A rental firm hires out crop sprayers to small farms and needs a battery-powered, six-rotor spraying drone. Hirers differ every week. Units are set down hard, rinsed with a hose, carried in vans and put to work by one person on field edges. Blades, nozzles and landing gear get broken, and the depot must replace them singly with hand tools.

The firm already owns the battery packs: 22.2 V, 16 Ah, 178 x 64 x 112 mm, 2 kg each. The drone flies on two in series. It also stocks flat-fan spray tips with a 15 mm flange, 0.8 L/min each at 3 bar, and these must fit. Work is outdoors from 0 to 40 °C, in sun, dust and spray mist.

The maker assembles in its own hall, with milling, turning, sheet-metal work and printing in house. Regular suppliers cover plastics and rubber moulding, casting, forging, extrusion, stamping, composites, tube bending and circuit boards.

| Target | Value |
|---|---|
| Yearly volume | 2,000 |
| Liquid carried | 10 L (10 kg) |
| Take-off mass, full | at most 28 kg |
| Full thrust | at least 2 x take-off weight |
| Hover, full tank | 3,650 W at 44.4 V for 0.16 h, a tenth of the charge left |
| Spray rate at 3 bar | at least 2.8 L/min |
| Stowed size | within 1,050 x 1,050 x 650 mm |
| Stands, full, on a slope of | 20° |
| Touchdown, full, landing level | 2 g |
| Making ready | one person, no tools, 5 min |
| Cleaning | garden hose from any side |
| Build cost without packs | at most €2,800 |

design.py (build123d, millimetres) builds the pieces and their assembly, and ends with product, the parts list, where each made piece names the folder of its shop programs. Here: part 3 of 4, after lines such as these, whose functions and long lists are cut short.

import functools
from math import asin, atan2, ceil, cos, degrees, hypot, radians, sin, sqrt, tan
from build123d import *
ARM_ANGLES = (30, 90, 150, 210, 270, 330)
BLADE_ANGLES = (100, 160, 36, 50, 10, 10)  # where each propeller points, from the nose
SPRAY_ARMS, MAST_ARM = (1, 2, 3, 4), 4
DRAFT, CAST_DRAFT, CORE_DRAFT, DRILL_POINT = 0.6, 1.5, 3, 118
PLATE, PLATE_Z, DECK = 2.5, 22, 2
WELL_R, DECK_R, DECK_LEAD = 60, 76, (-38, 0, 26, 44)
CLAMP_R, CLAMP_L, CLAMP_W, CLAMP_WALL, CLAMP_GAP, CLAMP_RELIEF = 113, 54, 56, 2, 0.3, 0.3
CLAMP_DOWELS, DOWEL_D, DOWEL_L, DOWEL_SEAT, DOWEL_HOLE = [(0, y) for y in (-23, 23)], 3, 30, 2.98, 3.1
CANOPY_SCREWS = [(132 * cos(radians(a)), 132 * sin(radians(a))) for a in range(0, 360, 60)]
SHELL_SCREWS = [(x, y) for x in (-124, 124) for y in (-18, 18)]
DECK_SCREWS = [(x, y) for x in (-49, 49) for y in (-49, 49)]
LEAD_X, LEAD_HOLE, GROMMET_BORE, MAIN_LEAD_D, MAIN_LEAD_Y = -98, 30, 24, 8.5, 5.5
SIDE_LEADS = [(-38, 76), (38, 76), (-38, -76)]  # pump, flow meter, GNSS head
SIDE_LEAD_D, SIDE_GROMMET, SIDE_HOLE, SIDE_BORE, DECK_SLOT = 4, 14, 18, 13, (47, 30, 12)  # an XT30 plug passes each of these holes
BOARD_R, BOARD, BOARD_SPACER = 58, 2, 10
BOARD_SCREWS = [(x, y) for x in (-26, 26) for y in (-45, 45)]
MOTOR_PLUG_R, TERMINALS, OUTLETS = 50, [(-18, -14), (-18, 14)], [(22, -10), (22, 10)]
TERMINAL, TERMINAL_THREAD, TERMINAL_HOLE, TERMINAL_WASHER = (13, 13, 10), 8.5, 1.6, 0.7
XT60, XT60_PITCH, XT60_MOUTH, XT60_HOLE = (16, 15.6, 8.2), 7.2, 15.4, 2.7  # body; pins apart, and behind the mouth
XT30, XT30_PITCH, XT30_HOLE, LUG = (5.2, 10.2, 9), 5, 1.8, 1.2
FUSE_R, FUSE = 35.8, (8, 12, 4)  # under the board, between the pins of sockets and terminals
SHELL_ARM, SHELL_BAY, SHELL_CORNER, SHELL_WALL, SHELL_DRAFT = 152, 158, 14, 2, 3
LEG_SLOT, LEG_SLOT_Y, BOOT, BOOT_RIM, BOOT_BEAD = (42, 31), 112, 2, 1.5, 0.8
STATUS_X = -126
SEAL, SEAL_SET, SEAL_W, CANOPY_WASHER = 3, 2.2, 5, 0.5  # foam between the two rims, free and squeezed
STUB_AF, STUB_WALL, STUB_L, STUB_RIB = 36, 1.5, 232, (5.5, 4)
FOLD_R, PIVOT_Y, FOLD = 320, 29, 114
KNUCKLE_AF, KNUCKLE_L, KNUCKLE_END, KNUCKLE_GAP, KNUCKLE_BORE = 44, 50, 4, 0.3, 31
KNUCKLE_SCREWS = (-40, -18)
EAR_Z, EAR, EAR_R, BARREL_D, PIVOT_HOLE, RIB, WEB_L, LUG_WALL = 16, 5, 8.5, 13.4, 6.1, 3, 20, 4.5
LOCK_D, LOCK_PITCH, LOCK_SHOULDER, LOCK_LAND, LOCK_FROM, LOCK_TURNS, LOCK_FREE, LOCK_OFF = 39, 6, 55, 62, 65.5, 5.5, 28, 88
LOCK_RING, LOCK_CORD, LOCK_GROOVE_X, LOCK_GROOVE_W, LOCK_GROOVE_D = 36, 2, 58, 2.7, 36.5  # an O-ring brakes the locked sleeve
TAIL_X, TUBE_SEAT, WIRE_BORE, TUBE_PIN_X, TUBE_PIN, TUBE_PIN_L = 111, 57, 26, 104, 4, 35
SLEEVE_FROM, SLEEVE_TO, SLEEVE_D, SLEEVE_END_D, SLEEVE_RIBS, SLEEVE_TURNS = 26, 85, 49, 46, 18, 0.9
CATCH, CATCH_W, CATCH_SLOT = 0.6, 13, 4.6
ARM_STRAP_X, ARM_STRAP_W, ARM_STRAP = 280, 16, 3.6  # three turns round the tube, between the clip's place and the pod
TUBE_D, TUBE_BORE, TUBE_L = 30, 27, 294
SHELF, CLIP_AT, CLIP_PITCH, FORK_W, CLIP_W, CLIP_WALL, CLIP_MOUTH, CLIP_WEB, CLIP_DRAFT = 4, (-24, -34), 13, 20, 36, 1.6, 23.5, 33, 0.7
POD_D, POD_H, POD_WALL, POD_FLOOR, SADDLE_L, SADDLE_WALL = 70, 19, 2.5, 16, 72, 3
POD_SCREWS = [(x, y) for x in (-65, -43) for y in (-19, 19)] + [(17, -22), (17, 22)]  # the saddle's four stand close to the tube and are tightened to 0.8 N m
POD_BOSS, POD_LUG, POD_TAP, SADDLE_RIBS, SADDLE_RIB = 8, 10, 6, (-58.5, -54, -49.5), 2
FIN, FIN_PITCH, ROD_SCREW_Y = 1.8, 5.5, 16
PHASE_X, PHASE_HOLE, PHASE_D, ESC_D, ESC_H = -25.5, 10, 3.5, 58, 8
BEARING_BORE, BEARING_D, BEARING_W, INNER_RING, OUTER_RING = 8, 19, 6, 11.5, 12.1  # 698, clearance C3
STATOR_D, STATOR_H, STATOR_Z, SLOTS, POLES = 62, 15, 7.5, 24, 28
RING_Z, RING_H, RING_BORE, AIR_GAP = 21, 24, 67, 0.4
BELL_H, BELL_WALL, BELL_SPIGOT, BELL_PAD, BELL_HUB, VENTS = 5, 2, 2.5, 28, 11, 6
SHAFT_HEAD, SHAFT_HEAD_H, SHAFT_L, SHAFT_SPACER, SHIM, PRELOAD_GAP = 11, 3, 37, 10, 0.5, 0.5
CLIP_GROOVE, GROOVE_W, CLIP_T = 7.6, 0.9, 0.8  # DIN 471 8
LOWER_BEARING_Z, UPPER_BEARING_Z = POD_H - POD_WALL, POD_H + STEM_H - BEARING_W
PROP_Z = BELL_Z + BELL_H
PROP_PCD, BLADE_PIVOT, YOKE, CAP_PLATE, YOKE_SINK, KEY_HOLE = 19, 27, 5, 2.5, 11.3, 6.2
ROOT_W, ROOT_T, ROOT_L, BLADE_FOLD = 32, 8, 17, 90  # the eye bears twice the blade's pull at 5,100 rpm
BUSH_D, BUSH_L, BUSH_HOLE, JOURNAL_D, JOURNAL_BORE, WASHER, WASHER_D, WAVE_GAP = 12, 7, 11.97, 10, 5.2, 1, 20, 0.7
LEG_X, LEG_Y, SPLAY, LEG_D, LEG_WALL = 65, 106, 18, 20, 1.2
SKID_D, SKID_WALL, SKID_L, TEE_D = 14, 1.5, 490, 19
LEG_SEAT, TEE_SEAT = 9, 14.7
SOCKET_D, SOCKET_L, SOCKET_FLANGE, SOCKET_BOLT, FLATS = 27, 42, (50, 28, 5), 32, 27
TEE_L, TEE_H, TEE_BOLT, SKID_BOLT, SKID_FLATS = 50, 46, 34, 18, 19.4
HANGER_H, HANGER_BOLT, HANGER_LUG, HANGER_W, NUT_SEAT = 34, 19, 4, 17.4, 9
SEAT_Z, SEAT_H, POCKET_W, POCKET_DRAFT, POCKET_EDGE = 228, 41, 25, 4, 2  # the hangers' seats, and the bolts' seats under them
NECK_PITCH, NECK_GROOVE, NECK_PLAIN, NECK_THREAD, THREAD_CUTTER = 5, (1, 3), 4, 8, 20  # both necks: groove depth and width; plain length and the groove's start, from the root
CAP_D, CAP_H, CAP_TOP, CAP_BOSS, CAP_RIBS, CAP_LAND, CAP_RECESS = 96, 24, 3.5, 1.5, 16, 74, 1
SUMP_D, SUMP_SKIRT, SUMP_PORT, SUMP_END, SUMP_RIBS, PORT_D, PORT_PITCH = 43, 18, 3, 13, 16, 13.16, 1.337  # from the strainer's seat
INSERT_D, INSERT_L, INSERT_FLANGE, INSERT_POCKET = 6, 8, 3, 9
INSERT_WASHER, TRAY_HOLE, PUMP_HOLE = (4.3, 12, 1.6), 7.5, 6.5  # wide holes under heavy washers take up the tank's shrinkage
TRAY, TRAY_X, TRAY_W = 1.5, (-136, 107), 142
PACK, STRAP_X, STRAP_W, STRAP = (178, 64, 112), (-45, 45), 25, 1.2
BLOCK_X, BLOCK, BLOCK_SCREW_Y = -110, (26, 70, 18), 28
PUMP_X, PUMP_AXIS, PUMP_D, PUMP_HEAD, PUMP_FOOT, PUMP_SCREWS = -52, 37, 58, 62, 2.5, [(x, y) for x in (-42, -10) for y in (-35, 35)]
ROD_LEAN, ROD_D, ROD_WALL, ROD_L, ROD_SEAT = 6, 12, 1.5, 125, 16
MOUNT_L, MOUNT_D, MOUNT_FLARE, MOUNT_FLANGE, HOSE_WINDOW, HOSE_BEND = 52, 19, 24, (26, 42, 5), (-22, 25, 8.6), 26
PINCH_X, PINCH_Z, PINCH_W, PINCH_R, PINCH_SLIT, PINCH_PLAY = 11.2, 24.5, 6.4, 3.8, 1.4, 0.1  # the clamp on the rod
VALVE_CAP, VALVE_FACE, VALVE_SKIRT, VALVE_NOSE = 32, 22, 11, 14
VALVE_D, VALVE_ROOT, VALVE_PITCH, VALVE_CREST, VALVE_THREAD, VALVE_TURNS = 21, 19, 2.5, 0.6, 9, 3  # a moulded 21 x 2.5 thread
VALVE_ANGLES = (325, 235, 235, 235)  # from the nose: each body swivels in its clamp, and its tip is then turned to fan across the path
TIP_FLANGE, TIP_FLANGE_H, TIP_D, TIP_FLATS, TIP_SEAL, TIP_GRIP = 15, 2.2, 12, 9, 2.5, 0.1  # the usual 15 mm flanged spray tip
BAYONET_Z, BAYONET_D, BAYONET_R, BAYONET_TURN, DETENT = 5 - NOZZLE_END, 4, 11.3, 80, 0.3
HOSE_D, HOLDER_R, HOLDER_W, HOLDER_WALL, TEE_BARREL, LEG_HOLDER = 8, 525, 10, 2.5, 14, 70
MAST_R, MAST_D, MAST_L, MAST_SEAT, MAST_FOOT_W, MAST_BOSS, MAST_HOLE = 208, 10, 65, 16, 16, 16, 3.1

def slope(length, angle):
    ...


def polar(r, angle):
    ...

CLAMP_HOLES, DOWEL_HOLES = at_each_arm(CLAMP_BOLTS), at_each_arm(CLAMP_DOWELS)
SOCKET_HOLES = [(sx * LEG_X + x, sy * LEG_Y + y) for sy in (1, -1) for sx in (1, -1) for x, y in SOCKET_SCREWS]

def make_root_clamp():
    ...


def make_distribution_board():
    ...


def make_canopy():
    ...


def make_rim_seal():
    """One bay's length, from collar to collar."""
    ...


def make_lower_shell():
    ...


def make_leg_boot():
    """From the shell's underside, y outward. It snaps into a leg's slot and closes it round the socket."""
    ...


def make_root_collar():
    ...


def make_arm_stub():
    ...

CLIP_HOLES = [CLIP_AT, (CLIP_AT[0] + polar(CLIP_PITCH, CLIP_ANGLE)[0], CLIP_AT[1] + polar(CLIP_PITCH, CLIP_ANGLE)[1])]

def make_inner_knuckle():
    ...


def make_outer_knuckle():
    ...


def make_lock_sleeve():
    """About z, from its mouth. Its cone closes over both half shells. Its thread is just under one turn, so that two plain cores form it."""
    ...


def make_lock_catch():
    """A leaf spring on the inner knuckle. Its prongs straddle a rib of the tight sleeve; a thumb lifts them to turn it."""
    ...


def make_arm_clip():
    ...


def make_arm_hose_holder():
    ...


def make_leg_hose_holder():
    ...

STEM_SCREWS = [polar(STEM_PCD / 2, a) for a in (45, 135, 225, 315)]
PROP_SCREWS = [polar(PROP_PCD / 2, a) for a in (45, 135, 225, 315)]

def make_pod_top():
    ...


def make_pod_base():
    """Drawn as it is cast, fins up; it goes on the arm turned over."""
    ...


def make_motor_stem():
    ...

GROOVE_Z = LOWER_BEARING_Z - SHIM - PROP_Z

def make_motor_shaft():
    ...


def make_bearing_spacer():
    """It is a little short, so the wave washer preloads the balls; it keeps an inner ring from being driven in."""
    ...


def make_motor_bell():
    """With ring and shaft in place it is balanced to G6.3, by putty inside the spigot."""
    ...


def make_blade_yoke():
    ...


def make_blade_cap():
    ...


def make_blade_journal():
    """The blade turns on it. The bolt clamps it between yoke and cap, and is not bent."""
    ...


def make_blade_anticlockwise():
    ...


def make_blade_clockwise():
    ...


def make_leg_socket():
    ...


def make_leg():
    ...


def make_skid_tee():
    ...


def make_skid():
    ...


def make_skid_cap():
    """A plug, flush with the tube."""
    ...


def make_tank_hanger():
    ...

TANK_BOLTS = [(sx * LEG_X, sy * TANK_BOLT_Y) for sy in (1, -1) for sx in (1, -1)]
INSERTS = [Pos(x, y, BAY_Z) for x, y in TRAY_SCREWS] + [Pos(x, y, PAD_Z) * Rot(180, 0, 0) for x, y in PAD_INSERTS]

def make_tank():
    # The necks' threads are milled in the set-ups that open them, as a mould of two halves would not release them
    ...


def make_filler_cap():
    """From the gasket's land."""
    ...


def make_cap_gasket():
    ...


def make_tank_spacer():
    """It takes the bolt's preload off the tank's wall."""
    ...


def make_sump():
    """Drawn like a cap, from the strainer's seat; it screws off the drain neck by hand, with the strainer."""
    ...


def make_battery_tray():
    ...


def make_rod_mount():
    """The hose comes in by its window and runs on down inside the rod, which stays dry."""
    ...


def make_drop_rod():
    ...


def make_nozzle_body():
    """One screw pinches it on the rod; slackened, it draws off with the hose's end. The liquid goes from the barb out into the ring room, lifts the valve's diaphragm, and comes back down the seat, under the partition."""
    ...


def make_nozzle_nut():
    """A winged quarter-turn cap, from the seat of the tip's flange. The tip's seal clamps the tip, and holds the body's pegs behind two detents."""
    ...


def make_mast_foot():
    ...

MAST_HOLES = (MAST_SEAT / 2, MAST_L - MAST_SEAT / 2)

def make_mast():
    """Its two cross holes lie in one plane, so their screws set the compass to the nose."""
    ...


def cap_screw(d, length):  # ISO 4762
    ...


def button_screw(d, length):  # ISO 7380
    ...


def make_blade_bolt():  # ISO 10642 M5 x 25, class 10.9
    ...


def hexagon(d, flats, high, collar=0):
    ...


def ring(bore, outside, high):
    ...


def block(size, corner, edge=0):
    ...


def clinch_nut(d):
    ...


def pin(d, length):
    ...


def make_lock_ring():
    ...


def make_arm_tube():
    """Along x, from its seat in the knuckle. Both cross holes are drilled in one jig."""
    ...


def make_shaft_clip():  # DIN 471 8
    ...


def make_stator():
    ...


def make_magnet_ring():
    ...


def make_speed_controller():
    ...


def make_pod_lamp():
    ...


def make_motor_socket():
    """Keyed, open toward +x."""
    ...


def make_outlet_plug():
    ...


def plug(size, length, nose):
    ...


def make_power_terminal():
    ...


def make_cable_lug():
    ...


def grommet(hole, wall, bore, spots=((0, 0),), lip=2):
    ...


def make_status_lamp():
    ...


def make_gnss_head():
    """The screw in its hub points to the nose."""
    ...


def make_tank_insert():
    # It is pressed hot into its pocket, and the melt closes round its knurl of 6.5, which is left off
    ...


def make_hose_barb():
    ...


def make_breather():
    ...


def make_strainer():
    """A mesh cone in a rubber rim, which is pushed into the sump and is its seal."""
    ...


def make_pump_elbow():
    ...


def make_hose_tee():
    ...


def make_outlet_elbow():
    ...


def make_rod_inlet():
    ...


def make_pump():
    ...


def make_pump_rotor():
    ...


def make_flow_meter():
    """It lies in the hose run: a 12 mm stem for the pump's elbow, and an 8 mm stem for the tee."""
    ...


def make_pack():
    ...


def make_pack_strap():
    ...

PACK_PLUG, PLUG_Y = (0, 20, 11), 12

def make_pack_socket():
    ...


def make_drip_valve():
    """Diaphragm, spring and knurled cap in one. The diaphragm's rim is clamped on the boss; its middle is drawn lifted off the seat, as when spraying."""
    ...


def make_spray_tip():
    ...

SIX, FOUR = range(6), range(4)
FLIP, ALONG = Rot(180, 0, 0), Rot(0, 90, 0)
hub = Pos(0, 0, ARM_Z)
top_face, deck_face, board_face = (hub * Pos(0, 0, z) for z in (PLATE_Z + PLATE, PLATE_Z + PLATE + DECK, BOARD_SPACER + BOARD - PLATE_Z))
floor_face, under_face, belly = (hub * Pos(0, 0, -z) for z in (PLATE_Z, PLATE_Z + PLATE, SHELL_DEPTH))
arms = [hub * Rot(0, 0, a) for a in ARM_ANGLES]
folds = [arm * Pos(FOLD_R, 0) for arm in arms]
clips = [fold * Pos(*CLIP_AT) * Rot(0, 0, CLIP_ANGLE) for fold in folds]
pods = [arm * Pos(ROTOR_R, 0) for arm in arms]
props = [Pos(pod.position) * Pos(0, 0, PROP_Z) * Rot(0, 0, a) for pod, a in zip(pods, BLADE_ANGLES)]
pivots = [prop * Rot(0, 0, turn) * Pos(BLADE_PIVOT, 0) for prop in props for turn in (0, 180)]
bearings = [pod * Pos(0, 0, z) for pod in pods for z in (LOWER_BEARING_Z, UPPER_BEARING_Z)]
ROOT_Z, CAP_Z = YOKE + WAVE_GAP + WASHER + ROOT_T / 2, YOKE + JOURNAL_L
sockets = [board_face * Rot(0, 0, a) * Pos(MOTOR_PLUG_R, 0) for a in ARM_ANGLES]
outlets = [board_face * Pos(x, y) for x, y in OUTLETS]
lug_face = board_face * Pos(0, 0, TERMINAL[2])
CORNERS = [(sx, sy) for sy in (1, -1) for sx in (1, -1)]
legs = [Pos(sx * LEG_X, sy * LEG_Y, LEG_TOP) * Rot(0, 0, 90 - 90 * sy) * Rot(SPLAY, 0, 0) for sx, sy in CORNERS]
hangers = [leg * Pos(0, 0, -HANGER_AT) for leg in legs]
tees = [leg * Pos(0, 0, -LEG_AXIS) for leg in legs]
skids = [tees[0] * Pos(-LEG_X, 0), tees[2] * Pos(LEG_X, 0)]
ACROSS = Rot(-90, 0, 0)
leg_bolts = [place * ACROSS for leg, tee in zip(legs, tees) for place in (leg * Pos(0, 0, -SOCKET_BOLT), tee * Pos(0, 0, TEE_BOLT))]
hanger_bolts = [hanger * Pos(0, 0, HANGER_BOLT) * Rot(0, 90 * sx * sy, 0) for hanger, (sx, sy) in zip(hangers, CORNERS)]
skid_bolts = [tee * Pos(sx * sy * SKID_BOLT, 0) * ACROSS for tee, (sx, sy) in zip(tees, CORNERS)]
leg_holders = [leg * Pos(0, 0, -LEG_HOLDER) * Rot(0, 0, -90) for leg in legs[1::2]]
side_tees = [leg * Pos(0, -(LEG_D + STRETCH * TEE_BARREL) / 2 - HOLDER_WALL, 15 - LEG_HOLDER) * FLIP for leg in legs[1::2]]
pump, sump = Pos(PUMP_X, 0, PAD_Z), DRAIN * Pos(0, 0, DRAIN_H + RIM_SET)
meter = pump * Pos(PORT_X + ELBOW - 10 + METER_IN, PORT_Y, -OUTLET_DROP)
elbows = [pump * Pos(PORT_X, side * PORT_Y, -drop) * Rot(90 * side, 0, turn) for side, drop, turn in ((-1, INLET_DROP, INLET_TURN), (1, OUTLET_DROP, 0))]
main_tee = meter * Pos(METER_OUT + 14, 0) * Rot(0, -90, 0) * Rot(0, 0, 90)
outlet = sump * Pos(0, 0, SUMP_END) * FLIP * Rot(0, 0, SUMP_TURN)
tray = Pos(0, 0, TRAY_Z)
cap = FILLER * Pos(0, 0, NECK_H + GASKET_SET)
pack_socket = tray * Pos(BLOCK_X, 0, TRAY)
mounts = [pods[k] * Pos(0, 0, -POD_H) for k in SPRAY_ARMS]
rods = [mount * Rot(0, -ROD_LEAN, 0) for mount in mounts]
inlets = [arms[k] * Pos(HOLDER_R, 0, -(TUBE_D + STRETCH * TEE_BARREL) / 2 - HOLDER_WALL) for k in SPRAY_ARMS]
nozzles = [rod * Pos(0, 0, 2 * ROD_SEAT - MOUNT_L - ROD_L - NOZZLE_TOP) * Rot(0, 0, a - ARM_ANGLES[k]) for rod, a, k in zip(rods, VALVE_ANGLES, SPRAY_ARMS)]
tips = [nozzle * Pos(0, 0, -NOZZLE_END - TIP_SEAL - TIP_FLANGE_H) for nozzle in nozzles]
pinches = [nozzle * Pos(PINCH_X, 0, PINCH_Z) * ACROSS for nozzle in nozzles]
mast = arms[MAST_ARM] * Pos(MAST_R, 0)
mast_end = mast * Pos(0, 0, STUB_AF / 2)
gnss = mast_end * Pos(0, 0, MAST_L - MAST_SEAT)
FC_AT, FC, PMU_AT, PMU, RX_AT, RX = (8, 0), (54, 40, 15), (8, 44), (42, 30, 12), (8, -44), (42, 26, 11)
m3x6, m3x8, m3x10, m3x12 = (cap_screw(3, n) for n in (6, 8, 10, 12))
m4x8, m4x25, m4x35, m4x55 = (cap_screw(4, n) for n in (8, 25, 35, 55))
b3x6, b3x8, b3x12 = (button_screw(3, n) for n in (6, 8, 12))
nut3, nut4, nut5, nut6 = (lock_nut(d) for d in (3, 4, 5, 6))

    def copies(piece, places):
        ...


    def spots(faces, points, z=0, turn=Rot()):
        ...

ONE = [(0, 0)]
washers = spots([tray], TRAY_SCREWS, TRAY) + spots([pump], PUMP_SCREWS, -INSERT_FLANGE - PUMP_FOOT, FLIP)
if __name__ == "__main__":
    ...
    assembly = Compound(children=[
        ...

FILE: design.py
        *copies(pin(DOWEL_D, DOWEL_L), spots([under_face], DOWEL_HOLES)),  # Clamp dowel
        *copies(make_root_clamp(), [arm * Pos(CLAMP_R, 0) * turn for turn in (FLIP, Rot()) for arm in arms]),  # Root clamp
        *copies(m4x55, spots([top_face], CLAMP_HOLES)),  # Clamp bolt
        *copies(clinch_nut(4), spots([under_face], CLAMP_HOLES, 0, FLIP)),  # Clamp nut
        *copies(m3x6, spots(arms, [(CLAMP_R, 0)], STUB_AF / 2 + CLAMP_WALL)),  # Stub screw
        *copies(b3x8, spots([deck_face], DECK_SCREWS)),  # Deck screw
        hub * make_canopy(),  # Canopy-1
        *copies(ring(3.2, 7, CANOPY_WASHER), spots([top_face], CANOPY_SCREWS, SHELL_WALL)),  # Canopy washer
        *copies(b3x8, spots([top_face], CANOPY_SCREWS, SHELL_WALL + CANOPY_WASHER)),  # Canopy screw
        *copies(make_rim_seal(), [hub * Rot(0, 0, a - 30) for a in ARM_ANGLES]),  # Rim seal
        hub * make_lower_shell(),  # Lower shell-1
        *copies(b3x8, spots([under_face], SHELL_SCREWS, -SHELL_WALL, FLIP)),  # Shell screw
        *copies(make_root_collar(), [arm * Pos(SHELL_ARM, 0) * ALONG for arm in arms]),  # Root collar
        *copies(make_leg_boot(), [belly * Pos(sx * LEG_X, sy * LEG_SLOT_Y) * Rot(0, 0, 90 - 90 * sy) for sx, sy in CORNERS]),  # Leg boot
        belly * Pos(LEAD_X, 0) * grommet(LEAD_HOLE, SHELL_WALL, MAIN_LEAD_D, [(0, -MAIN_LEAD_Y), (0, MAIN_LEAD_Y)]),  # Grommet-1
        floor_face * Pos(LEAD_X, 0) * FLIP * grommet(LEAD_HOLE, PLATE, GROMMET_BORE),  # Plate grommet-1
        *copies(grommet(SIDE_HOLE, PLATE, SIDE_BORE), spots([floor_face], SIDE_LEADS, 0, FLIP)),  # Side grommet
        *copies(grommet(SIDE_GROMMET, SHELL_WALL, SIDE_LEAD_D), spots([belly], SIDE_LEADS)),  # Lead grommet
        belly * Pos(STATUS_X, 0) * make_status_lamp(),  # Status lamp-1
        board_face * Pos(0, 0, -BOARD) * make_distribution_board(),  # Distribution board-1
        *copies(hexagon(3, 5.5, BOARD_SPACER), spots([floor_face], BOARD_SCREWS)),  # Board spacer
        *copies(b3x6, spots([under_face], BOARD_SCREWS, 0, FLIP) + spots([board_face], BOARD_SCREWS)),  # Board screw
        *copies(make_motor_socket(), sockets),  # Motor socket
        *copies(plug(XT60, 9, 7), [socket * Pos(XT60[0] / 2, 0, XT60[2] / 2) for socket in sockets]),  # Motor plug
        *copies(make_outlet_plug(), outlets),  # Outlet plug
        *copies(block(FUSE, 0.5), [board_face * Rot(0, 0, a) * Pos(FUSE_R, 0, -BOARD) * FLIP for a in ARM_ANGLES]),  # Motor fuse
        *copies(make_power_terminal(), spots([board_face], TERMINALS)),  # Power terminal
        *copies(make_cable_lug(), spots([lug_face], TERMINALS)),  # Cable lug
        *copies(button_screw(6, 8), spots([lug_face], TERMINALS, LUG + TERMINAL_WASHER)),  # Terminal screw
        *copies(ring(6.4, 10, TERMINAL_WASHER), spots([lug_face], TERMINALS, LUG)),  # Terminal washer
        deck_face * Pos(*FC_AT) * block(FC, 4, 1.5),  # Flight controller-1
        deck_face * Pos(*PMU_AT) * block(PMU, 3, 1),  # Power module-1
        deck_face * Pos(*RX_AT) * block(RX, 3, 1),  # Receiver-1
        mast * make_mast_foot(),  # Mast foot-1
        mast_end * make_mast(),  # Mast-1
        gnss * make_gnss_head(),  # GNSS head-1
        *copies(b3x12, [mast_end * Pos(0, MAST_BOSS / 2, z) * ACROSS for z in MAST_HOLES]),  # Mast screw
        *copies(make_arm_stub(), [fold * Pos(-KNUCKLE_END, 0) for fold in folds]),  # Arm stub
        *copies(make_inner_knuckle(), folds),  # Inner knuckle
        *copies(make_lock_catch(), folds),  # Lock catch
        *copies(b3x8, [fold * turn * Pos(x, 0, KNUCKLE_AF / 2 + slope(x + 2, DRAFT) + under) for turn, under in ((Rot(), CATCH), (FLIP, 0)) for fold in folds for x in KNUCKLE_SCREWS]),  # Knuckle screw
        *copies(make_arm_clip(), clips),  # Arm clip
        *copies(m3x12, spots(clips, [(0, 0), (CLIP_PITCH, 0)], SHELF / 2 - 0.12 + CLIP_WALL)),  # Clip screw
        *copies(nut3, spots(folds, CLIP_HOLES, 0.12 - SHELF / 2 - CLIP_WALL, FLIP)),  # Clip nut
        *copies(cap_screw(6, 50), spots(folds, [(0, PIVOT_Y)], EAR_Z + EAR)),  # Fold bolt
        *copies(nut6, spots(folds, [(0, PIVOT_Y)], -EAR_Z - EAR, FLIP)),  # Fold nut
        *copies(make_outer_knuckle(), folds),  # Outer knuckle

        *copies(make_lock_sleeve(), [fold * Pos(SLEEVE_FROM, 0) * ALONG for fold in folds]),  # Lock sleeve
        *copies(make_lock_ring(), spots(folds, [(LOCK_GROOVE_X + LOCK_GROOVE_W / 2, 0)], 0, ALONG)),  # Lock ring
        *copies(make_arm_tube(), spots(folds, [(TUBE_SEAT, 0)])),  # Arm tube
        *copies(ring(TUBE_D, TUBE_D + 2 * ARM_STRAP, ARM_STRAP_W), spots(folds, [(ARM_STRAP_X, 0)], 0, ALONG)),  # Arm strap
        *copies(pin(TUBE_PIN + 0.04, TUBE_PIN_L), spots(folds, [(TUBE_PIN_X, 0)], -TUBE_PIN_L / 2)),  # Tube pin
        *copies(make_arm_hose_holder(), [arms[k] * Pos(HOLDER_R, 0) * ALONG for k in SPRAY_ARMS]),  # Arm hose holder
        *copies(make_pod_top(), pods),  # Pod top
        *copies(make_pod_base(), [pod * FLIP for pod in pods]),  # Pod base
        *copies(cap_screw(3, 16), spots(pods, POD_SCREWS, -POD_LUG, FLIP)),  # Pod screw
        *copies(make_speed_controller(), spots(pods, ONE, POD_WALL - POD_FLOOR)),  # Speed controller
        *copies(make_pod_lamp(), pods),  # Pod lamp
        *copies(grommet(PHASE_HOLE, POD_WALL, PHASE_HOLE - 2, lip=1), spots(pods, [(PHASE_X, 0)], POD_H - POD_WALL)),  # Phase grommet
        *copies(make_motor_stem(), spots(pods, ONE, POD_H)),  # Motor stem
        *copies(m3x8, spots(pods, STEM_SCREWS, POD_H - POD_WALL, FLIP)),  # Stem screw
        *copies(make_stator(), spots(pods, ONE, POD_H + STATOR_Z)),  # Stator
        *copies(ring(OUTER_RING, BEARING_D, BEARING_W), bearings),  # Bearing outer ring
        *copies(ring(BEARING_BORE, INNER_RING, BEARING_W), bearings),  # Bearing inner ring
        *copies(ring(BEARING_BORE + 0.2, INNER_RING, PRELOAD_GAP), spots(pods, ONE, UPPER_BEARING_Z + BEARING_W)),  # Preload washer
        *copies(make_bearing_spacer(), spots(pods, ONE, LOWER_BEARING_Z + BEARING_W)),  # Bearing spacer
        *copies(make_motor_shaft(), props),  # Motor shaft
        *copies(ring(BEARING_BORE + 0.1, 11, SHIM), spots(props, ONE, GROOVE_Z)),  # Shaft shim
        *copies(make_shaft_clip(), spots(props, ONE, GROOVE_Z - CLIP_T)),  # Shaft clip
        *copies(make_motor_bell(), spots(props, ONE, -BELL_H)),  # Motor bell
        *copies(make_magnet_ring(), spots(props, ONE, RING_Z - PROP_Z)),  # Magnet ring
        *copies(make_blade_yoke(), props),  # Blade yoke
        *copies(m3x10, spots(props, PROP_SCREWS, YOKE)),  # Yoke screw
        *copies(make_blade_cap(), spots(props, ONE, CAP_Z)),  # Blade cap
        *copies(make_blade_bolt(), spots(pivots, ONE, 0.1, FLIP)),  # Blade bolt
        *copies(nut5, spots(pivots, ONE, CAP_Z + CAP_PLATE)),  # Blade nut
        *copies(make_blade_journal(), spots(pivots, ONE, YOKE)),  # Blade journal
        *copies(ring(JOURNAL_D + 0.5, WASHER_D, WAVE_GAP), spots(pivots, ONE, YOKE)),  # Blade spring
        *copies(ring(JOURNAL_D + 0.3, WASHER_D, WASHER), spots(pivots, ONE, YOKE + WAVE_GAP) + spots(pivots, ONE, CAP_Z - WASHER)),  # Blade washer
        *copies(ring(JOURNAL_D + 0.04, BUSH_D, BUSH_L), spots(pivots, ONE, ROOT_Z - BUSH_L / 2)),  # Blade bush
        *copies(make_blade_anticlockwise(), spots([p for i, p in enumerate(pivots) if i % 4 < 2], ONE, ROOT_Z)),  # Blade anticlockwise
        *copies(make_blade_clockwise(), spots([p for i, p in enumerate(pivots) if i % 4 > 1], ONE, ROOT_Z)),  # Blade clockwise
        *copies(make_leg_socket(), legs),  # Leg socket
        *copies(m4x8, spots([floor_face], SOCKET_HOLES)),  # Socket screw
        *copies(make_leg(), spots(legs, ONE, -LEG_SEAT)),  # Leg
        *copies(make_tank_hanger(), hangers),  # Tank hanger
        *copies(make_skid_tee(), [tee * Rot(0, 0, 90 - 90 * sx * sy) for tee, (sx, sy) in zip(tees, CORNERS)]),  # Skid tee
        *copies(make_skid(), skids),  # Skid
        *copies(make_skid_cap(), [skid * Rot(0, 90 * end, 0) * Pos(0, 0, SKID_L / 2) for skid in skids for end in (1, -1)]),  # Skid cap
        *copies(m4x35, spots(leg_bolts, ONE, FLATS / 2 + 0.03) + spots(hanger_bolts, ONE, FLATS / 2 + 0.52)),  # Leg bolt
        *copies(nut4, spots(leg_bolts, ONE, -FLATS / 2 - 0.03, FLIP) + spots(hanger_bolts, ONE, -FLATS / 2 - 0.52, FLIP)),  # Leg nut
        *copies(m4x25, spots(skid_bolts, ONE, SKID_FLATS / 2)),  # Skid bolt
        *copies(nut4, spots(skid_bolts, ONE, -SKID_FLATS / 2, FLIP)),  # Skid nut
        *copies(make_leg_hose_holder(), leg_holders),  # Leg hose holder
        Pos() * make_tank(),  # Tank-1
        *copies(make_tank_spacer(), spots([Pos()], TANK_BOLTS, SEAT_Z)),  # Tank spacer
        *copies(cap_screw(6, 55), spots([Pos()], TANK_BOLTS, SEAT_Z - SEAT_H - 1.6, FLIP)),  # Tank bolt
        *copies(ring(6.4, 18, 1.6), spots([Pos()], TANK_BOLTS, SEAT_Z - SEAT_H - 1.6)),  # Tank washer
        *copies(nut6, spots([Pos()], TANK_BOLTS, SEAT_Z + HANGER_LUG, Rot(0, 0, 30))),  # Tank nut
        *copies(make_tank_insert(), INSERTS),  # Tank insert
        cap * make_filler_cap(),  # Filler cap-1
        cap * make_cap_gasket(),  # Cap gasket-1
        cap * Pos(0, 0, CAP_RECESS) * make_breather(),  # Breather-1
        sump * make_sump(),  # Sump-1
        sump * FLIP * make_strainer(),  # Strainer-1
        outlet * make_outlet_elbow(),  # Outlet elbow-1
        pump * make_pump(),  # Pump-1
        pump * Pos(0, 0, -PUMP_AXIS) * make_pump_rotor(),  # Pump rotor-1
        *copies(make_pump_elbow(), elbows),  # Pump elbow
        meter * make_flow_meter(),  # Flow meter-1
        *copies(make_hose_tee(), [main_tee, *side_tees]),  # Hose tee
        *copies(ring(*INSERT_WASHER), washers),  # Insert washer
        *copies(button_screw(4, 12), spots(washers, ONE, INSERT_WASHER[2])),  # Insert screw
        tray * make_battery_tray(),  # Battery tray-1
        *copies(make_pack(), spots([tray], [(0, -PACK[1] / 2), (0, PACK[1] / 2)], TRAY)),  # Pack
        *copies(make_pack_strap(), spots([tray], [(x, 0) for x in STRAP_X])),  # Pack strap
        pack_socket * make_pack_socket(),  # Pack socket-1
        *copies(b3x8, spots([tray], [(BLOCK_X, -BLOCK_SCREW_Y), (BLOCK_X, BLOCK_SCREW_Y)], 0, FLIP)),  # Pack socket screw
        *copies(plug(PACK_PLUG, 14, 12), spots([pack_socket], [(-BLOCK[0] / 2, y) for y in (-PLUG_Y, PLUG_Y)], BLOCK[2] / 2, Rot(0, 0, 180))),  # Pack plug
        *copies(make_rod_mount(), rods),  # Rod mount
        *copies(m3x10, spots(mounts, [(0, -ROD_SCREW_Y), (0, ROD_SCREW_Y)], -MOUNT_FLANGE[2], FLIP)),  # Rod screw
        *copies(make_rod_inlet(), inlets),  # Rod inlet
        *copies(make_drop_rod(), spots(rods, ONE, ROD_SEAT - MOUNT_L)),  # Drop rod
        *copies(make_nozzle_body(), nozzles),  # Nozzle body
        *copies(make_hose_barb(), nozzles),  # Hose barb
        *copies(b3x12, spots(pinches, ONE, -PINCH_W / 2, FLIP)),  # Nozzle screw
        *copies(nut3, spots(pinches, ONE, PINCH_W / 2, Rot(0, 0, 30))),  # Nozzle screw nut
        *copies(make_drip_valve(), spots(nozzles, [(VALVE_FACE, 0)], 0, ALONG)),  # Drip valve
        *copies(ring(8, TIP_FLANGE, 3), spots(tips, ONE, TIP_FLANGE_H)),  # Tip seal
        *copies(make_spray_tip(), [tip * Rot(0, 0, 90 - a) for tip, a in zip(tips, VALVE_ANGLES)]),  # Spray tip
        *copies(make_nozzle_nut(), tips),  # Nozzle nut
    ])

    def named(piece, *numbers):
        return [f"{piece}-{n + 1}" for n in numbers]

    def share(piece, k, each=1, start=0):
        """The copies of a piece that belong to arm or leg k."""
        return named(piece, *range(start + each * k, start + each * (k + 1)))

    def every(piece, count, start=0):
        return named(piece, *range(start, start + count))

    def point(place, x=0, y=0, z=0):
        return [round(v, 3) for v in (place * Pos(x, y, z)).position]

    def way(place, x, y, z):
        return [round(v, 6) for v in (place * Pos(x, y, z)).position - place.position]

    def blade(i):
        return f"Blade {'clockwise' if i % 4 > 1 else 'anticlockwise'}-{i // 4 * 2 + i % 2 + 1}"

    def thread(male, d, pitch, start, end):
        return {"male": male, "d": d, "pitch": pitch, "from": list(start), "to": list(end)}

    def made(name, material, finish, **more):
        return {name: {"folder": name.lower().replace(" ", "_"), "material": material, "finish": finish, **more}}

    def bought(name, what, finish=None, material=None, grams=None, **more):
        given = {"bought": what, "finish": finish, "material": material, "grams": grams, **more}
        return {name: {key: value for key, value in given.items() if value is not None}}

    BLACK, ANODISED, PAINTED, NYLON = "#1c1c1e plastic", "#202022 anodised aluminium", "#202022 paint", "PA6-GF30"
    MOTOR, PUMP = "frameless outrunner motor 6215, 180 rpm/V, 48 V 2000 W", "brushless motor 48 V 60 W with diaphragm pump head, 5 L/min, IP67"
    pieces = {
        **made("Bottom plate", "aluminium 6061-T6", ANODISED), **made("Top plate", "aluminium 6061-T6", ANODISED), **made("Deck", "phenolic laminate", "#26262a plastic"),
        **made("Root clamp", "aluminium 6063-T6", ANODISED), **made("Arm stub", "aluminium 6063-T6", ANODISED),
        **made("Canopy", "ASA", "#2b2a96 plastic"), **made("Lower shell", "ASA", "#1d1d38 plastic"), **made("Root collar", "rubber EPDM", "black rubber"),
        **made("Rim seal", "foam", "black rubber"), **made("Leg boot", "rubber EPDM", "black rubber"), **made("Tank spacer", "aluminium 6061-T6", ANODISED),
        **made("Distribution board", "FR4", "green"), **made("Mast foot", NYLON, BLACK), **made("Mast", "aluminium 6061-T6", ANODISED),
        **made("Inner knuckle", NYLON, BLACK), **made("Arm clip", NYLON, BLACK, flexible=True),
        **made("Outer knuckle", NYLON, BLACK), **made("Lock sleeve", NYLON, BLACK),
        **made("Lock catch", "stainless spring steel 301", "stainless steel", flexible=True),
        **made("Arm hose holder", "rubber EPDM", "black rubber"), **made("Leg hose holder", "rubber EPDM", "black rubber"),
        **made("Pod top", "aluminium A380", PAINTED), **made("Pod base", "aluminium A380", PAINTED), **made("Motor bell", "aluminium A380", PAINTED),
        **made("Motor stem", "aluminium 6061-T6", ANODISED), **made("Motor shaft", "stainless steel 420", "stainless steel"), **made("Bearing spacer", "aluminium 6061-T6", "aluminium"),
        **made("Blade yoke", "aluminium 6061-T6", ANODISED), **made("Blade cap", "aluminium 6061-T6", ANODISED), **made("Blade journal", "stainless steel 420", "stainless steel"),
        **made("Blade anticlockwise", NYLON, "#2a2a2c plastic"), **made("Blade clockwise", NYLON, "#2a2a2c plastic"),
        **made("Leg socket", "aluminium A380", PAINTED), **made("Leg", "aluminium 6061-T6", ANODISED), **made("Skid", "aluminium 6061-T6", ANODISED),
        **made("Skid tee", NYLON, BLACK), **made("Tank hanger", NYLON, BLACK), **made("Skid cap", "rubber EPDM", "black rubber"),
        **made("Tank", "HDPE", "#cdbb62 plastic"), **made("Cap gasket", "rubber EPDM", "black rubber"),
        **made("Sump", "PP", BLACK), **made("Filler cap", "PP", BLACK),
        **made("Battery tray", "aluminium 5052-H32", ANODISED), **made("Rod mount", NYLON, BLACK), **made("Drop rod", "aluminium 6061-T6", ANODISED),
        **made("Nozzle body", NYLON, BLACK), **made("Nozzle nut", "PP", "#23352a plastic"),
        **bought("Arm tube", "carbon fibre tube 30 x 27, roll-wrapped, cut and drilled to order", "#26262a plastic", "carbon fibre", 61),
        **bought("Tube pin", "coiled spring pin ISO 8750 4 x 35", "stainless steel", "stainless spring steel 301", 2), **bought("Lock ring", "ORING 36x2", "black rubber", "rubber EPDM"),
        **bought("Stator", MOTOR, "copper", "copper", 200), **bought("Magnet ring", MOTOR, "blackened steel", "steel", 100),
        **bought("Bearing outer ring", "BEARING 698"), **bought("Bearing inner ring", "BEARING 698"),
        **bought("Shaft clip", "circlip DIN 471 8 x 0.8", "stainless steel", "stainless spring steel 301", flexible=True),
        **bought("Blade bush", "PTFE-lined wrapped bronze bush 10 x 12 x 7", "brass", "phosphor bronze"),
        **bought("Blade spring", "wave spring washer 10.5 x 20 x 0.4, one wave, 1.7 free, 60 N at 0.7", "stainless steel", "stainless spring steel 301", flexible=True),
        **bought("Blade washer", "thrust washer 10.3 x 20 x 1", BLACK, "acetal (POM)"),
        **bought("Blade bolt", "ISO10642 M5x25", "zinc steel", "alloy steel 42CrMo4"), **bought("Blade nut", "ISO7040 M5", "zinc steel", "steel C45"),  # class 10.9 and 10, zinc flake
        **bought("Preload washer", "bearing wave washer 8.2 x 11.5, 1 free, 25 N at 0.5", "stainless steel", "stainless spring steel 301", flexible=True),
        **bought("Shaft shim", "shim washer 8 x 11 x 0.5", "stainless steel", "stainless steel 304"),
        **bought("Speed controller", "potted field-oriented speed controller 12S 80 A", "#303034 plastic", "epoxy", 60),
        **bought("Pod lamp", "LED position lamp 12 V 1 W", "#28c060 plastic", "PC", 6), **bought("Status lamp", "LED status lamp 5 V 0.5 W", "#d8e8d8 plastic", "PC", 4),
        **bought("Flight controller", "agricultural flight controller with gyros, accelerometers and barometer, 5 V 3 W", "#3a3a3e paint", "aluminium", 60),
        **bought("Power module", "power module 12S to 5 V 3 A, with fuse", "#3a3a3e paint", "aluminium", 40),
        **bought("Receiver", "2.4 GHz control and telemetry receiver 5 V 1 W", BLACK, "ABS", 20),
        **bought("GNSS head", "GNSS receiver with compass 5 V 0.5 W", "#3a3a3c plastic", "ASA", 40),
        **bought("Motor socket", "XT60PW board socket 60 A", "yellow plastic", "PA6", 4), **bought("Motor plug", "XT60 plug 60 A", "yellow plastic", "PA6", 4),
        **bought("Motor fuse", "soldered board fuse 50 A, 75 V DC", "#d8d2c0 plastic", "FR4", 2),
        **bought("Outlet plug", "XT30 connector pair 30 A", "yellow plastic", "PA6", 2), **bought("Cable lug", "tinned ring terminal 16 mm2 M6, insulated barrel", "tin", "copper"),
        **bought("Power terminal", "soldered board terminal M6, 25 pins, 200 A, 350 A peak", "tin", "brass",
                 threads=[thread(False, 6, 1, (0, 0, TERMINAL[2]), (0, 0, TERMINAL[2] - TERMINAL_THREAD))]),
        **bought("Pack", "lithium polymer pack 6S 22.2 V 16 Ah 25C, with protection and thermistor", "#26357e plastic", "PVC", 2000),
        **bought("Pack strap", "hook-and-loop battery strap 25 mm", "#20284e plastic", "fabric", 12, flexible=True),
        **bought("Arm strap", "hook-and-loop strap 16 x 300 mm", "#20284e plastic", "fabric", 4, flexible=True),
        **bought("Pack socket", "twin anti-spark battery socket 150 A, 300 A peak, wired in series", BLACK, "PA6", 45,
                 threads=[thread(False, 3, 0.5, (0, y, 0), (0, y, 9)) for y in (-BLOCK_SCREW_Y, BLOCK_SCREW_Y)]),
        **bought("Pack plug", "anti-spark battery plug 150 A, 300 A peak", BLACK, "PA6", 14),
        **bought("Pump", PUMP, BLACK, "PA6", 300), **bought("Pump rotor", PUMP, "steel", "steel", 90),
        **bought("Flow meter", "turbine flow sensor 0.3 to 6 L/min, 5 V, in line, 12 mm and 8 mm stems", BLACK, "acetal (POM)", 30),
        **bought("Pump elbow", "push-in elbow 12 mm", BLACK, "PBT", 12), **bought("Hose tee", "push-in tee 8 mm", BLACK, "PBT", 9),
        **bought("Outlet elbow", "push-in stud elbow G1/4 x 12 mm", BLACK, "PBT", 22, threads=[thread(True, PORT_D, PORT_PITCH, (0, 0, 0), (0, 0, 8))]),
        **bought("Rod inlet", "push-in union 8 mm", BLACK, "PBT", 6),
        **bought("Drip valve", "anti-drip diaphragm valve cap 0.7 bar, thread 21 x 2.5", BLACK, "PA6", 10),
        **bought("Hose barb", "mould-in hose barb 6 mm", "stainless steel", "stainless steel 316"),
        **bought("Spray tip", "flat-fan spray tip 110-02, 0.8 L/min at 3 bar", "stainless steel", "stainless steel 304", 6), **bought("Tip seal", "spray tip gasket 15 x 8 x 3", "black rubber", "rubber EPDM"),
        **bought("Strainer", "cone strainer 50 mesh in a sealing rim 39 x 3", "black rubber", "rubber EPDM", 4), **bought("Breather", "push-in tank breather 6 mm", "black rubber", "rubber EPDM"),
        **bought("Grommet", "split sealing grommet 30 x 2 for two 8.5 mm leads", "black rubber", "rubber EPDM"), **bought("Plate grommet", "rubber grommet 30 x 24 x 2.5", "black rubber", "rubber EPDM"),
        **bought("Side grommet", "rubber grommet 18 x 13 x 2.5", "black rubber", "rubber EPDM"),
        **bought("Lead grommet", "split strain-relief grommet 14 x 4 x 2", "black rubber", "rubber EPDM"), **bought("Phase grommet", "rubber grommet 10 x 8 x 2.5", "black rubber", "silicone"),
        **bought("Tank insert", "knurled heat-set insert M4 x 8, flanged", "stainless steel", "stainless steel 316", threads=[thread(False, 4, 0.7, (0, 0, INSERT_FLANGE), (0, 0, -INSERT_L))]),
        **bought("Insert washer", "heavy washer DIN 7349 M4", "stainless steel", "stainless steel 304"),
        **bought("Board spacer", "hexagon spacer M3 x 10, tapped through", "brass", "brass", threads=[thread(False, 3, 0.5, (0, 0, 0), (0, 0, BOARD_SPACER))]),
        **bought("Tank washer", "large washer ISO 7093 M6", "stainless steel", "stainless steel 304"), **bought("Canopy washer", "NYLON M3"),
        **bought("Terminal washer", "serrated conical safety washer 6.4 x 10 x 0.7", "stainless steel", "stainless spring steel 301"),
    }
    # Screws in tapped metal and in clinch nuts go in with medium threadlocker
    for what, names in {
        "ISO4762 M3x6": ("Stub screw",), "ISO4762 M3x8": ("Stem screw",), "ISO4762 M3x10": ("Yoke screw", "Rod screw"), "ISO4762 M3x12": ("Clip screw",), "ISO4762 M3x16": ("Pod screw",), "ISO4762 M4x8": ("Socket screw",),
        "ISO4762 M4x25": ("Skid bolt",), "ISO4762 M4x35": ("Leg bolt",), "ISO4762 M4x55": ("Clamp bolt",), "ISO4762 M6x50": ("Fold bolt",), "ISO4762 M6x55": ("Tank bolt",),
        "ISO7380 M3x6": ("Board screw",), "ISO7380 M3x8": ("Knuckle screw", "Deck screw", "Canopy screw", "Shell screw", "Pack socket screw"), "ISO7380 M4x12": ("Insert screw",),
        "ISO7380 M3x12": ("Mast screw", "Nozzle screw"), "ISO7380 M6x8": ("Terminal screw",), "ISO2338 3x30": ("Clamp dowel",), "CLINCH M3": ("Press nut",), "CLINCH M4": ("Clamp nut",),
        "ISO10511 M3": ("Clip nut", "Nozzle screw nut"), "ISO10511 M4": ("Leg nut", "Skid nut"), "ISO7040 M6": ("Fold nut", "Tank nut"),
    }.items():
        for name in names:
            pieces.update(bought(name, what, "stainless steel", "stainless steel 304"))

    # What moves, and what drives it
    Z, TURNS = [0, 0, 1], 360 * LOCK_FREE / LOCK_PITCH
    to_screw = (PROP_SCREWS[0][0] - BLADE_PIVOT, PROP_SCREWS[0][1])
    BLADE_STOP = round(degrees(atan2(*to_screw[::-1]) - asin((ROOT_W + 5.5) / 2 / hypot(*to_screw))) - 0.1, 1)  # the root meets a screw's head
    STOW = [(ARM_ANGLES[k] + 90 - BLADE_ANGLES[k]) % 180 for k in SIX]  # turns the yoke square to its arm
    STOW_SIDE = [1 if (ARM_ANGLES[k] + 90 - BLADE_ANGLES[k]) % 360 < 180 else -1 for k in SIX]

    def stowed(k):
        """Both blades of rotor k laid back along the arm, and its sleeve unscrewed."""
        return {f"lock {k + 1}": TURNS, f"rotor {k + 1}": STOW[k], f"blade {2 * k + 1}": BLADE_FOLD * STOW_SIDE[k], f"blade {2 * k + 2}": -BLADE_FOLD * STOW_SIDE[k]}

    bodies = {"frame": ["Bottom plate-1"], "cap": ["Filler cap-1", "Cap gasket-1", "Breather-1"], "pump shaft": ["Pump rotor-1"]}
    joints = [{"name": "filler cap", "type": "screw", "on": "frame", "moves": "cap", "at": point(cap), "axis": Z, "pitch": NECK_PITCH, "range": [0, 1440], "comes_out": True},
              {"name": "pump", "type": "hinge", "on": "frame", "moves": "pump shaft", "at": point(pump, z=-PUMP_AXIS), "axis": way(pump, 1, 0, 0)}]
    drives = [{"joint": "pump", "by": ["Pump-1", "Pump rotor-1"], "rated": 0.1, "peak": 0.13, "speed": 27000}]
    joins, stops, bends = [], [], []
    for k in SIX:
        n, before, after = k + 1, (k - 1) % 6, (k + 1) % 6
        bodies[f"arm {n}"] = [f"{p}-{n}" for p in ("Outer knuckle", "Lock ring", "Arm tube", "Arm strap", "Tube pin", "Pod top", "Pod base", "Speed controller", "Pod lamp", "Phase grommet", "Motor stem", "Stator")]
        bodies[f"arm {n}"] += share("Pod screw", k, 6) + share("Stem screw", k, 4) + share("Bearing outer ring", k, 2)
        bodies[f"sleeve {n}"] = [f"Lock sleeve-{n}"]
        bodies[f"rotor {n}"] = [f"{p}-{n}" for p in ("Motor bell", "Magnet ring", "Motor shaft", "Bearing spacer", "Preload washer", "Shaft shim", "Shaft clip", "Blade yoke", "Blade cap")] + share("Yoke screw", k, 4)
        bodies[f"rotor {n}"] += [c for p in ("Bearing inner ring", "Blade bolt", "Blade nut", "Blade journal", "Blade spring", "Blade washer") for c in share(p, k, 2)] + share("Blade washer", k, 2, 12)
        joints.insert(k, {"name": f"fold {n}", "type": "hinge", "on": "frame", "moves": f"arm {n}", "at": point(folds[k], y=PIVOT_Y), "axis": Z, "range": [0, FOLD],
                          "after": {**stowed(before), **stowed(k), **stowed(after), **stowed((k + 2) % 6), f"fold {before + 1}": 60, f"fold {after + 1}": 60}})  # the six arms swing in together
        joints += [
            {"name": f"lock {n}", "type": "screw", "on": f"arm {n}", "moves": f"sleeve {n}", "at": point(folds[k]), "axis": way(folds[k], 1, 0, 0), "pitch": LOCK_PITCH,
             "range": [0, 360 * LOCK_OFF / LOCK_PITCH], "comes_out": True},  # once off its thread it slides on the tube without turning
            {"name": f"rotor {n}", "type": "hinge", "on": f"arm {n}", "moves": f"rotor {n}", "at": point(props[k]), "axis": Z}]
        drives.append({"joint": f"rotor {n}", "by": [f"Stator-{n}", f"Magnet ring-{n}"], "rated": 1.5, "peak": 3.3, "speed": 30600})
        for i in (2 * k, 2 * k + 1):
            bodies[f"blade {i + 1}"] = [blade(i), f"Blade bush-{i + 1}"]
            joints.append({"name": f"blade {i + 1}", "type": "hinge", "on": f"rotor {n}", "moves": f"blade {i + 1}", "at": point(pivots[i], z=ROOT_Z), "axis": Z,
                           "range": [-BLADE_STOP, BLADE_STOP], "holds_by": [f"Blade washer-{i + 1}", blade(i)]})
            joins += [[f"Bearing outer ring-{i + 1}", f"Motor stem-{n}", "press"], [f"Blade bush-{i + 1}", blade(i), "press"]]
        stops += [{"joint": f"fold {n}", "at": 0, "between": [f"Outer knuckle-{n}", f"Inner knuckle-{n}"]}, {"joint": f"fold {n}", "at": FOLD, "between": [f"Arm tube-{n}", f"Arm clip-{after + 1}"]}]
        bends += [[f"Arm clip-{after + 1}", f"Arm tube-{n}"], [f"Lock catch-{n}", f"Lock sleeve-{n}"]]
        joins += [[f"{a}-{n}", f"{b}-{n}", how] for a, b, how in (
            ("Root collar", "Arm stub", "press"), ("Inner knuckle", "Arm stub", "glue"), ("Outer knuckle", "Arm tube", "glue"),
            ("Tube pin", "Outer knuckle", "press"), ("Tube pin", "Arm tube", "press"), ("Arm strap", "Arm tube", "tie"), ("Phase grommet", "Pod top", "snap"),
            ("Speed controller", "Pod base", "glue"), ("Pod lamp", "Pod base", "glue"), ("Stator", "Motor stem", "glue"),
            ("Motor shaft", "Motor bell", "press"), ("Magnet ring", "Motor bell", "glue"), ("Shaft clip", "Motor shaft", "snap"))]
        joins += [[f"Rim seal-{n}", "Lower shell-1", "glue"], [f"Motor plug-{n}", f"Motor socket-{n}", "press"]]  # plugs, here and at the packs, hold by their contact springs
        joins += [[f"{p}-{n}", "Distribution board-1", "solder"] for p in ("Motor socket", "Motor fuse")]
    for j, k in enumerate(SPRAY_ARMS):
        n = j + 1
        bodies[f"arm {k + 1}"] += [f"{p}-{n}" for p in ("Arm hose holder", "Rod mount", "Rod inlet", "Drop rod", "Nozzle body", "Hose barb", "Nozzle screw", "Nozzle screw nut",
                                                         "Drip valve", "Tip seal", "Spray tip", "Nozzle nut")] + share("Rod screw", j, 2)
        joins += [[f"Arm hose holder-{n}", f"Arm tube-{k + 1}", "press"], [f"Drop rod-{n}", f"Rod mount-{n}", "glue"], [f"Nozzle body-{n}", f"Drop rod-{n}", "clamp"],
                  [f"Nozzle body-{n}", f"Hose barb-{n}", "overmould"], [f"Spray tip-{n}", f"Nozzle nut-{n}", "press"],
                  [f"Rod inlet-{n}", f"Arm hose holder-{n}", "press"], [f"Nozzle nut-{n}", f"Nozzle body-{n}", "snap"], [f"Skid cap-{n}", f"Skid-{j // 2 + 1}", "press"]]
    for n in (1, 2):
        joins += [[f"Leg hose holder-{n}", f"Leg-{2 * n}", "press"], [f"Hose tee-{n + 1}", f"Leg hose holder-{n}", "press"],
                  [f"Outlet plug-{n}", "Distribution board-1", "solder"], [f"Power terminal-{n}", "Distribution board-1", "solder"], [f"Pack plug-{n}", "Pack socket-1", "press"],
                  [f"Pack strap-{n}", "Pack-1", "tie"], [f"Pack strap-{n}", "Pack-2", "tie"], [f"Pack strap-{n}", "Battery tray-1", "tie"]]
    joins += [[nut, "Bottom plate-1" if i < 4 else "Top plate-1", "press"] for i, nut in enumerate(every("Press nut", 14))]
    joins += [[part, "Bottom plate-1", "press"] for part in every("Clamp nut", 24) + every("Clamp dowel", 12)]
    joins += [[insert, "Tank-1", "press"] for insert in every("Tank insert", len(INSERTS))]  # heat-set, after moulding
    joins += [[elbow, "Pump-1", "press"] for elbow in every("Pump elbow", 2)] + [[part, "Flow meter-1", "press"] for part in ("Pump elbow-2", "Hose tee-1")]  # push-in: a collet holds, an O-ring seals
    joins += [[unit, "Deck-1", "glue"] for unit in ("Flight controller-1", "Power module-1", "Receiver-1")]  # on adhesive damping pads
    joins += [[eye, "Lower shell-1", "snap"] for eye in ("Grommet-1", *every("Lead grommet", 3), *every("Leg boot", 4))]
    joins += [[eye, "Bottom plate-1", "snap"] for eye in ("Plate grommet-1", *every("Side grommet", 3))]
    joins += [[f"{a}-1", f"{b}-1", how] for a, b, how in (
        ("Status lamp", "Lower shell", "glue"), ("Breather", "Filler cap", "snap"), ("Cap gasket", "Filler cap", "press"), ("Strainer", "Sump", "press"))]
    joins.append(["Mast foot-1", f"Arm stub-{MAST_ARM + 1}", "glue"])

    # Order of assembly
    ABOVE, BELOW = [0, 0, 1], [0, 0, -1]

    def put(names, side=None, travel=30, **more):
        names = [names] if isinstance(names, str) else names
        return {"put": names, **({"from": side, "travel": travel} if side else {}), **more}

    def group(name, *steps):
        return {"group": name, "steps": list(steps)}

    order = [
        put("Bottom plate-1"), put(every("Press nut", 4) + every("Clamp dowel", 12) + ["Plate grommet-1"] + every("Side grommet", 3), ABOVE, 40), put(every("Clamp nut", 24) + every("Leg socket", 4), BELOW),
        put(every("Socket screw", 16), ABOVE), put(every("Board spacer", 4), ABOVE), put(every("Board screw", 4), BELOW),
        group("board", put("Distribution board-1"), put(every("Motor socket", 6) + every("Outlet plug", 2) + every("Power terminal", 2), ABOVE), put(every("Motor fuse", 6), BELOW)),
        put("@board", ABOVE), put(every("Board screw", 4, 4), ABOVE), put(every("Root clamp", 6), ABOVE, 40), put(every("Root clamp", 6, 6), ABOVE),
        group("top", put("Top plate-1"), put(every("Press nut", 10, 4), BELOW)), put("@top", ABOVE),
        put(every("Clamp bolt", 24), ABOVE, 70)]  # started only; each clamp is drawn tight once its stub is in and located by its screw
    for k in SIX:
        n, out = k + 1, way(arms[k], 1, 0, 0)
        order += [group(f"stub {n}", put(f"Arm stub-{n}"), put(f"Root collar-{n}", out, 190), *[put("Mast foot-1", out, 130)] * (k == MAST_ARM), put(f"Inner knuckle-{n}", out, 60), put(f"Lock catch-{n}", ABOVE),
                        put(share("Knuckle screw", k, 2), ABOVE), put(share("Knuckle screw", k, 2, 12), BELOW),
                        put(f"Arm clip-{n}", way(clips[k], 1, 0, 0), 50), put(share("Clip screw", k, 2), ABOVE), put(share("Clip nut", k, 2), BELOW)),
                  put(f"@stub {n}", out, 70)]
    order += [put(every("Stub screw", 6), ABOVE), group("shell", put("Lower shell-1"), put("Status lamp-1", BELOW)), put("@shell", BELOW, 80), put(every("Shell screw", 4), BELOW)]
    for i in FOUR:
        n, down, outward = i + 1, way(legs[i], 0, 0, -1), way(legs[i], 0, 1, 0)
        order += [put(f"Leg boot-{n}", down, 45), put(f"Leg-{n}", down, 50), put(f"Leg bolt-{2 * i + 1}", outward, 45), put(f"Leg nut-{2 * i + 1}", way(legs[i], 0, -1, 0), 12),
                  *[put(f"Leg hose holder-{n // 2}", down, 380), put(f"Hose tee-{n // 2 + 1}", path=[way(legs[i], 0, -25, 0)])] * (i % 2), put(f"Tank hanger-{n}", down, 270),
                  put(f"Leg bolt-{n + 8}", way(hanger_bolts[i], 0, 0, 1), 45), put(f"Leg nut-{n + 8}", way(hanger_bolts[i], 0, 0, -1), 15)]
    for s in (0, 1):
        leg, outward, inward = legs[2 * s], way(legs[2 * s], 0, 1, 0), way(legs[2 * s], 0, -1, 0)
        order += [group(f"skid {s + 1}", put(f"Skid-{s + 1}"), put(f"Skid tee-{2 * s + 1}", [1, 0, 0], 220), put(f"Skid tee-{2 * s + 2}", [-1, 0, 0], 220),
                        put(share("Skid bolt", s, 2), outward, 40), put(share("Skid nut", s, 2), inward),
                        put(f"Skid cap-{2 * s + 1}", way(skids[s], 1, 0, 0)), put(f"Skid cap-{2 * s + 2}", way(skids[s], -1, 0, 0))),
                  put(f"@skid {s + 1}", way(leg, 0, 0, -1), 50), put(named("Leg bolt", 4 * s + 1, 4 * s + 3), outward, 45), put(named("Leg nut", 4 * s + 1, 4 * s + 3), inward)]
    order += [
        group("tank", put("Tank-1"), put(every("Tank insert", 4), ABOVE, 50), put(every("Tank insert", 4, 4), BELOW),
              group("sump", put("Sump-1"), put("Strainer-1", ABOVE), put("Outlet elbow-1", BELOW)), put("@sump", BELOW, 50, lead=NECK_PITCH, at=point(sump)),
              group("pump", put(["Pump-1", "Pump rotor-1"]), put("Pump elbow-1", [0, -1, 0]), put("Pump elbow-2", [0, 1, 0]), put("Flow meter-1", [1, 0, 0]), put("Hose tee-1", [1, 0, 0])),
              put("@pump", BELOW, 60), put(every("Insert washer", 4, 4), BELOW, 70), put(every("Insert screw", 4, 4), BELOW, 80),
              group("tray", put("Battery tray-1"), put("Pack socket-1", ABOVE), put(every("Pack socket screw", 2), BELOW)), put("@tray", ABOVE, 50),
              put(every("Insert washer", 4), ABOVE, 50), put(every("Insert screw", 4), ABOVE, 50)),
        *[group(f"tank bolt {n}", put(f"Tank bolt-{n}"), put(f"Tank washer-{n}", ABOVE, 60), put(f"Tank spacer-{n}", ABOVE, 60)) for n in range(1, 5)],
        put("@tank", BELOW, 330), *[put(f"@tank bolt {n}", BELOW, 80) for n in range(1, 5)], put(every("Tank nut", 4), ABOVE, 60),
        put(["Grommet-1", *every("Lead grommet", 3)], BELOW, 15),  # split: they go round the leads, once lugs and plugs have passed the open holes
        group("cap", put("Filler cap-1"), put("Cap gasket-1", BELOW), put("Breather-1", ABOVE)), put("@cap", ABOVE, lead=NECK_PITCH, at=point(cap))]

    for k in SIX:
        n, out = k + 1, way(arms[k], 1, 0, 0)
        order += [
            group(f"bell {n}", put(f"Motor bell-{n}"), put(f"Magnet ring-{n}", BELOW), put(f"Motor shaft-{n}", ABOVE, 50)),
            group(f"motor {n}", put(f"Motor stem-{n}"), put([f"Bearing outer ring-{2 * n - 1}", f"Bearing inner ring-{2 * n - 1}"], BELOW), put(f"Bearing spacer-{n}", ABOVE),
                  put([f"Bearing outer ring-{2 * n}", f"Bearing inner ring-{2 * n}"], ABOVE), put([f"Stator-{n}", f"Preload washer-{n}"], ABOVE), put(f"@bell {n}", ABOVE, 50),
                  put(f"Shaft shim-{n}", BELOW), put(f"Shaft clip-{n}", BELOW), put(f"Pod top-{n}", BELOW), put(share("Stem screw", k, 4) + [f"Phase grommet-{n}"], BELOW)),
            group(f"pod {n}", put(f"Pod base-{n}"), put([f"Speed controller-{n}", f"Pod lamp-{n}"], ABOVE)),
            group(f"arm {n}", put(f"Outer knuckle-{n}"), put(f"Lock ring-{n}", out, 60), put(f"Arm tube-{n}", out, 60), put(f"Tube pin-{n}", ABOVE, 40),
                  put(f"Lock sleeve-{n}", path=[way(arms[k], 7 * LOCK_PITCH, 0, 0), way(arms[k], 300, 0, 0)], lead=LOCK_PITCH, at=point(folds[k])),
                  *[step for j in FOUR if SPRAY_ARMS[j] == k for step in (put(f"Arm hose holder-{j + 1}", out, 160), put(f"Rod inlet-{j + 1}", out))],
                  put(f"@motor {n}", ABOVE), put(f"@pod {n}", BELOW), put(share("Pod screw", k, 6), BELOW)),
            put(f"@arm {n}", out, 70)]
    order += [put(every("Fold bolt", 6), ABOVE, 60), put(every("Fold nut", 6), BELOW)]
    order += [put(f"Motor plug-{k + 1}", path=[way(arms[k], 9, 0, 0), [0, 0, 20], way(arms[k], -30, 0, 0), [0, 0, 30]]) for k in SIX]  # through the well in the top plate, like the lugs
    order += [put(every(piece, 2), ABOVE, 40) for piece in ("Cable lug", "Terminal washer", "Terminal screw")]
    for j in FOUR:
        n, down = j + 1, way(rods[j], 0, 0, -1)
        up, bayonet = way(rods[j], 0, 0, 1), {"at": point(tips[j]), "axis": way(tips[j], 0, 0, 1), "angle": BAYONET_TURN}
        order += [group(f"tip {n}", put(f"Nozzle nut-{n}"), put(f"Spray tip-{n}", up), put(f"Tip seal-{n}", up)),
                  group(f"rod {n}", put(f"Hose barb-{n}"), put(f"Nozzle body-{n}", down),  # moulded over the barb
                        put(f"Drip valve-{n}", way(nozzles[j], 1, 0, 0), 15, lead=VALVE_PITCH, at=point(nozzles[j])),
                        put(f"@tip {n}", down, turn=bayonet), put(f"Drop rod-{n}", up), put(f"Rod mount-{n}", up),  # rod and mount slide down over the hose, which is on its barb by then
                        put(f"Nozzle screw-{n}", way(pinches[j], 0, 0, -1)), put(f"Nozzle screw nut-{n}", way(pinches[j], 0, 0, 1))),
                  put(f"@rod {n}", BELOW), put(share("Rod screw", j, 2), BELOW, 20)]
    order += [put("Deck-1", ABOVE), put(every("Deck screw", 4) + ["Flight controller-1", "Power module-1", "Receiver-1"], ABOVE), put(every("Rim seal", 6), ABOVE, 40),
              put("Canopy-1", ABOVE, 90), put(every("Canopy washer", 6), ABOVE, 50), put(every("Canopy screw", 6), ABOVE, 50),
              put("Mast-1", ABOVE), put("GNSS head-1", ABOVE), put(every("Mast screw", 2), way(mast, 0, 1, 0)),
              *[put(f"Pack-{n}", path=[[0, 0, 22], [0, 12 * side, 0], [-280, 0, 0]]) for n, side in ((1, -1), (2, 1))],  # from behind, on each side of the main leads
              put(every("Pack strap", 2) + every("Arm strap", 6), in_place="threaded"), put(every("Pack plug", 2), [-1, 0, 0], 60)]
    for k in SIX:
        n = k + 1
        order += [group(f"blade {i + 1}", put(blade(i)), put(f"Blade bush-{i + 1}", ABOVE)) for i in (2 * k, 2 * k + 1)]
        order += [group(f"propeller {n}", put(f"Blade yoke-{n}"), put(share("Blade bolt", k, 2), BELOW),
                        *[put(share(piece, k, 2), ABOVE) for piece in ("Blade journal", "Blade spring", "Blade washer")],
                        put(f"@blade {2 * k + 1}", ABOVE), put(f"@blade {2 * k + 2}", ABOVE),
                        put(share("Blade washer", k, 2, 12), ABOVE), put(f"Blade cap-{n}", ABOVE), put(share("Blade nut", k, 2), ABOVE)),
                  put(f"@propeller {n}", ABOVE), put(share("Yoke screw", k, 4), ABOVE)]

    # Supply rails
    # 44.4 V, 16 Ah, 82 A in hover and 270 A for seconds: two packs > 8 mm2 leads > pack plugs > pack socket (in series) > 16 mm2 main leads > lugs > terminals soldered in the board.
    #   The packs carry their own protection, and their plugs are the only hard isolation; the transmitter disarms the motors.
    # 44.4 V, 14 A in hover and 45 A peak each: 50 A fuse > motor socket > plug > two 3.3 mm2 arm leads > 80 A speed controller > bullet plugs > three phase wires > stator.
    #   Each controller feeds its lamp, 12 V 0.1 A.
    # 44.4 V, 2.5 A: 5 A fuse > outlet 1 > pump lead > pump, which has its own driver. Its command core leaves that lead at the outlet for the flight controller.
    # 5 V, 3 A: 2 A fuse > outlet 2 > power module > flight controller > receiver, GNSS head, status lamp and flow meter.
    # Signals: flight controller > one lead in each arm > speed controller.
    # The three leads of each arm run in one braided sleeve from the hub to the pod
    # Every lead of several cores is drawn as one, and signal leads without their small plugs
    def run(d, finish, *stretches):
        """Each stretch: a body, a place on it, and points as (x, y, z, direction x, y, z) from that place."""
        return {"d": d, "finish": finish, "through": [[body, point(place, *p[:3]), way(place, *Vector(p[3:]).normalized())] for body, place, *points in stretches for p in points]}

    RED, DARK, GREY, HOSE = "red rubber", "black rubber", "grey rubber", "#6a6c66 plastic"
    WORLD, FC_REAR, FC_Z, ESC_Z = Pos(), FC_AT[0] - FC[0] / 2, PLATE_Z + PLATE + DECK + 5, POD_WALL - POD_FLOOR + ESC_H + 2
    PLUG_Z, DROP_X = BOARD_SPACER + BOARD - PLATE_Z + XT60[2] / 2, DECK_LEAD[0]
    COIL_FROM, COIL_R, COIL_PITCH, COIL_TURNS = 110, 8, 55, 3

    def down_the_arm(k, angle):
        """Three loose turns in the stub give 58 mm of slack, of which the fold takes 35."""
        turns = [(COIL_FROM + COIL_PITCH * i / 4, *polar(COIL_R, angle + 90 * i), COIL_PITCH / radians(360), *polar(COIL_R, angle + 90 * i + 90)) for i in range(4 * COIL_TURNS + 1)]
        y, z = polar(3.5, angle)
        return ("frame", arms[k], *turns, (FOLD_R - 12, y, z, 1, 0, 0)), (f"arm {k + 1}", arms[k], (FOLD_R + 30, y, z, 1, 0, 0))

    cables = []
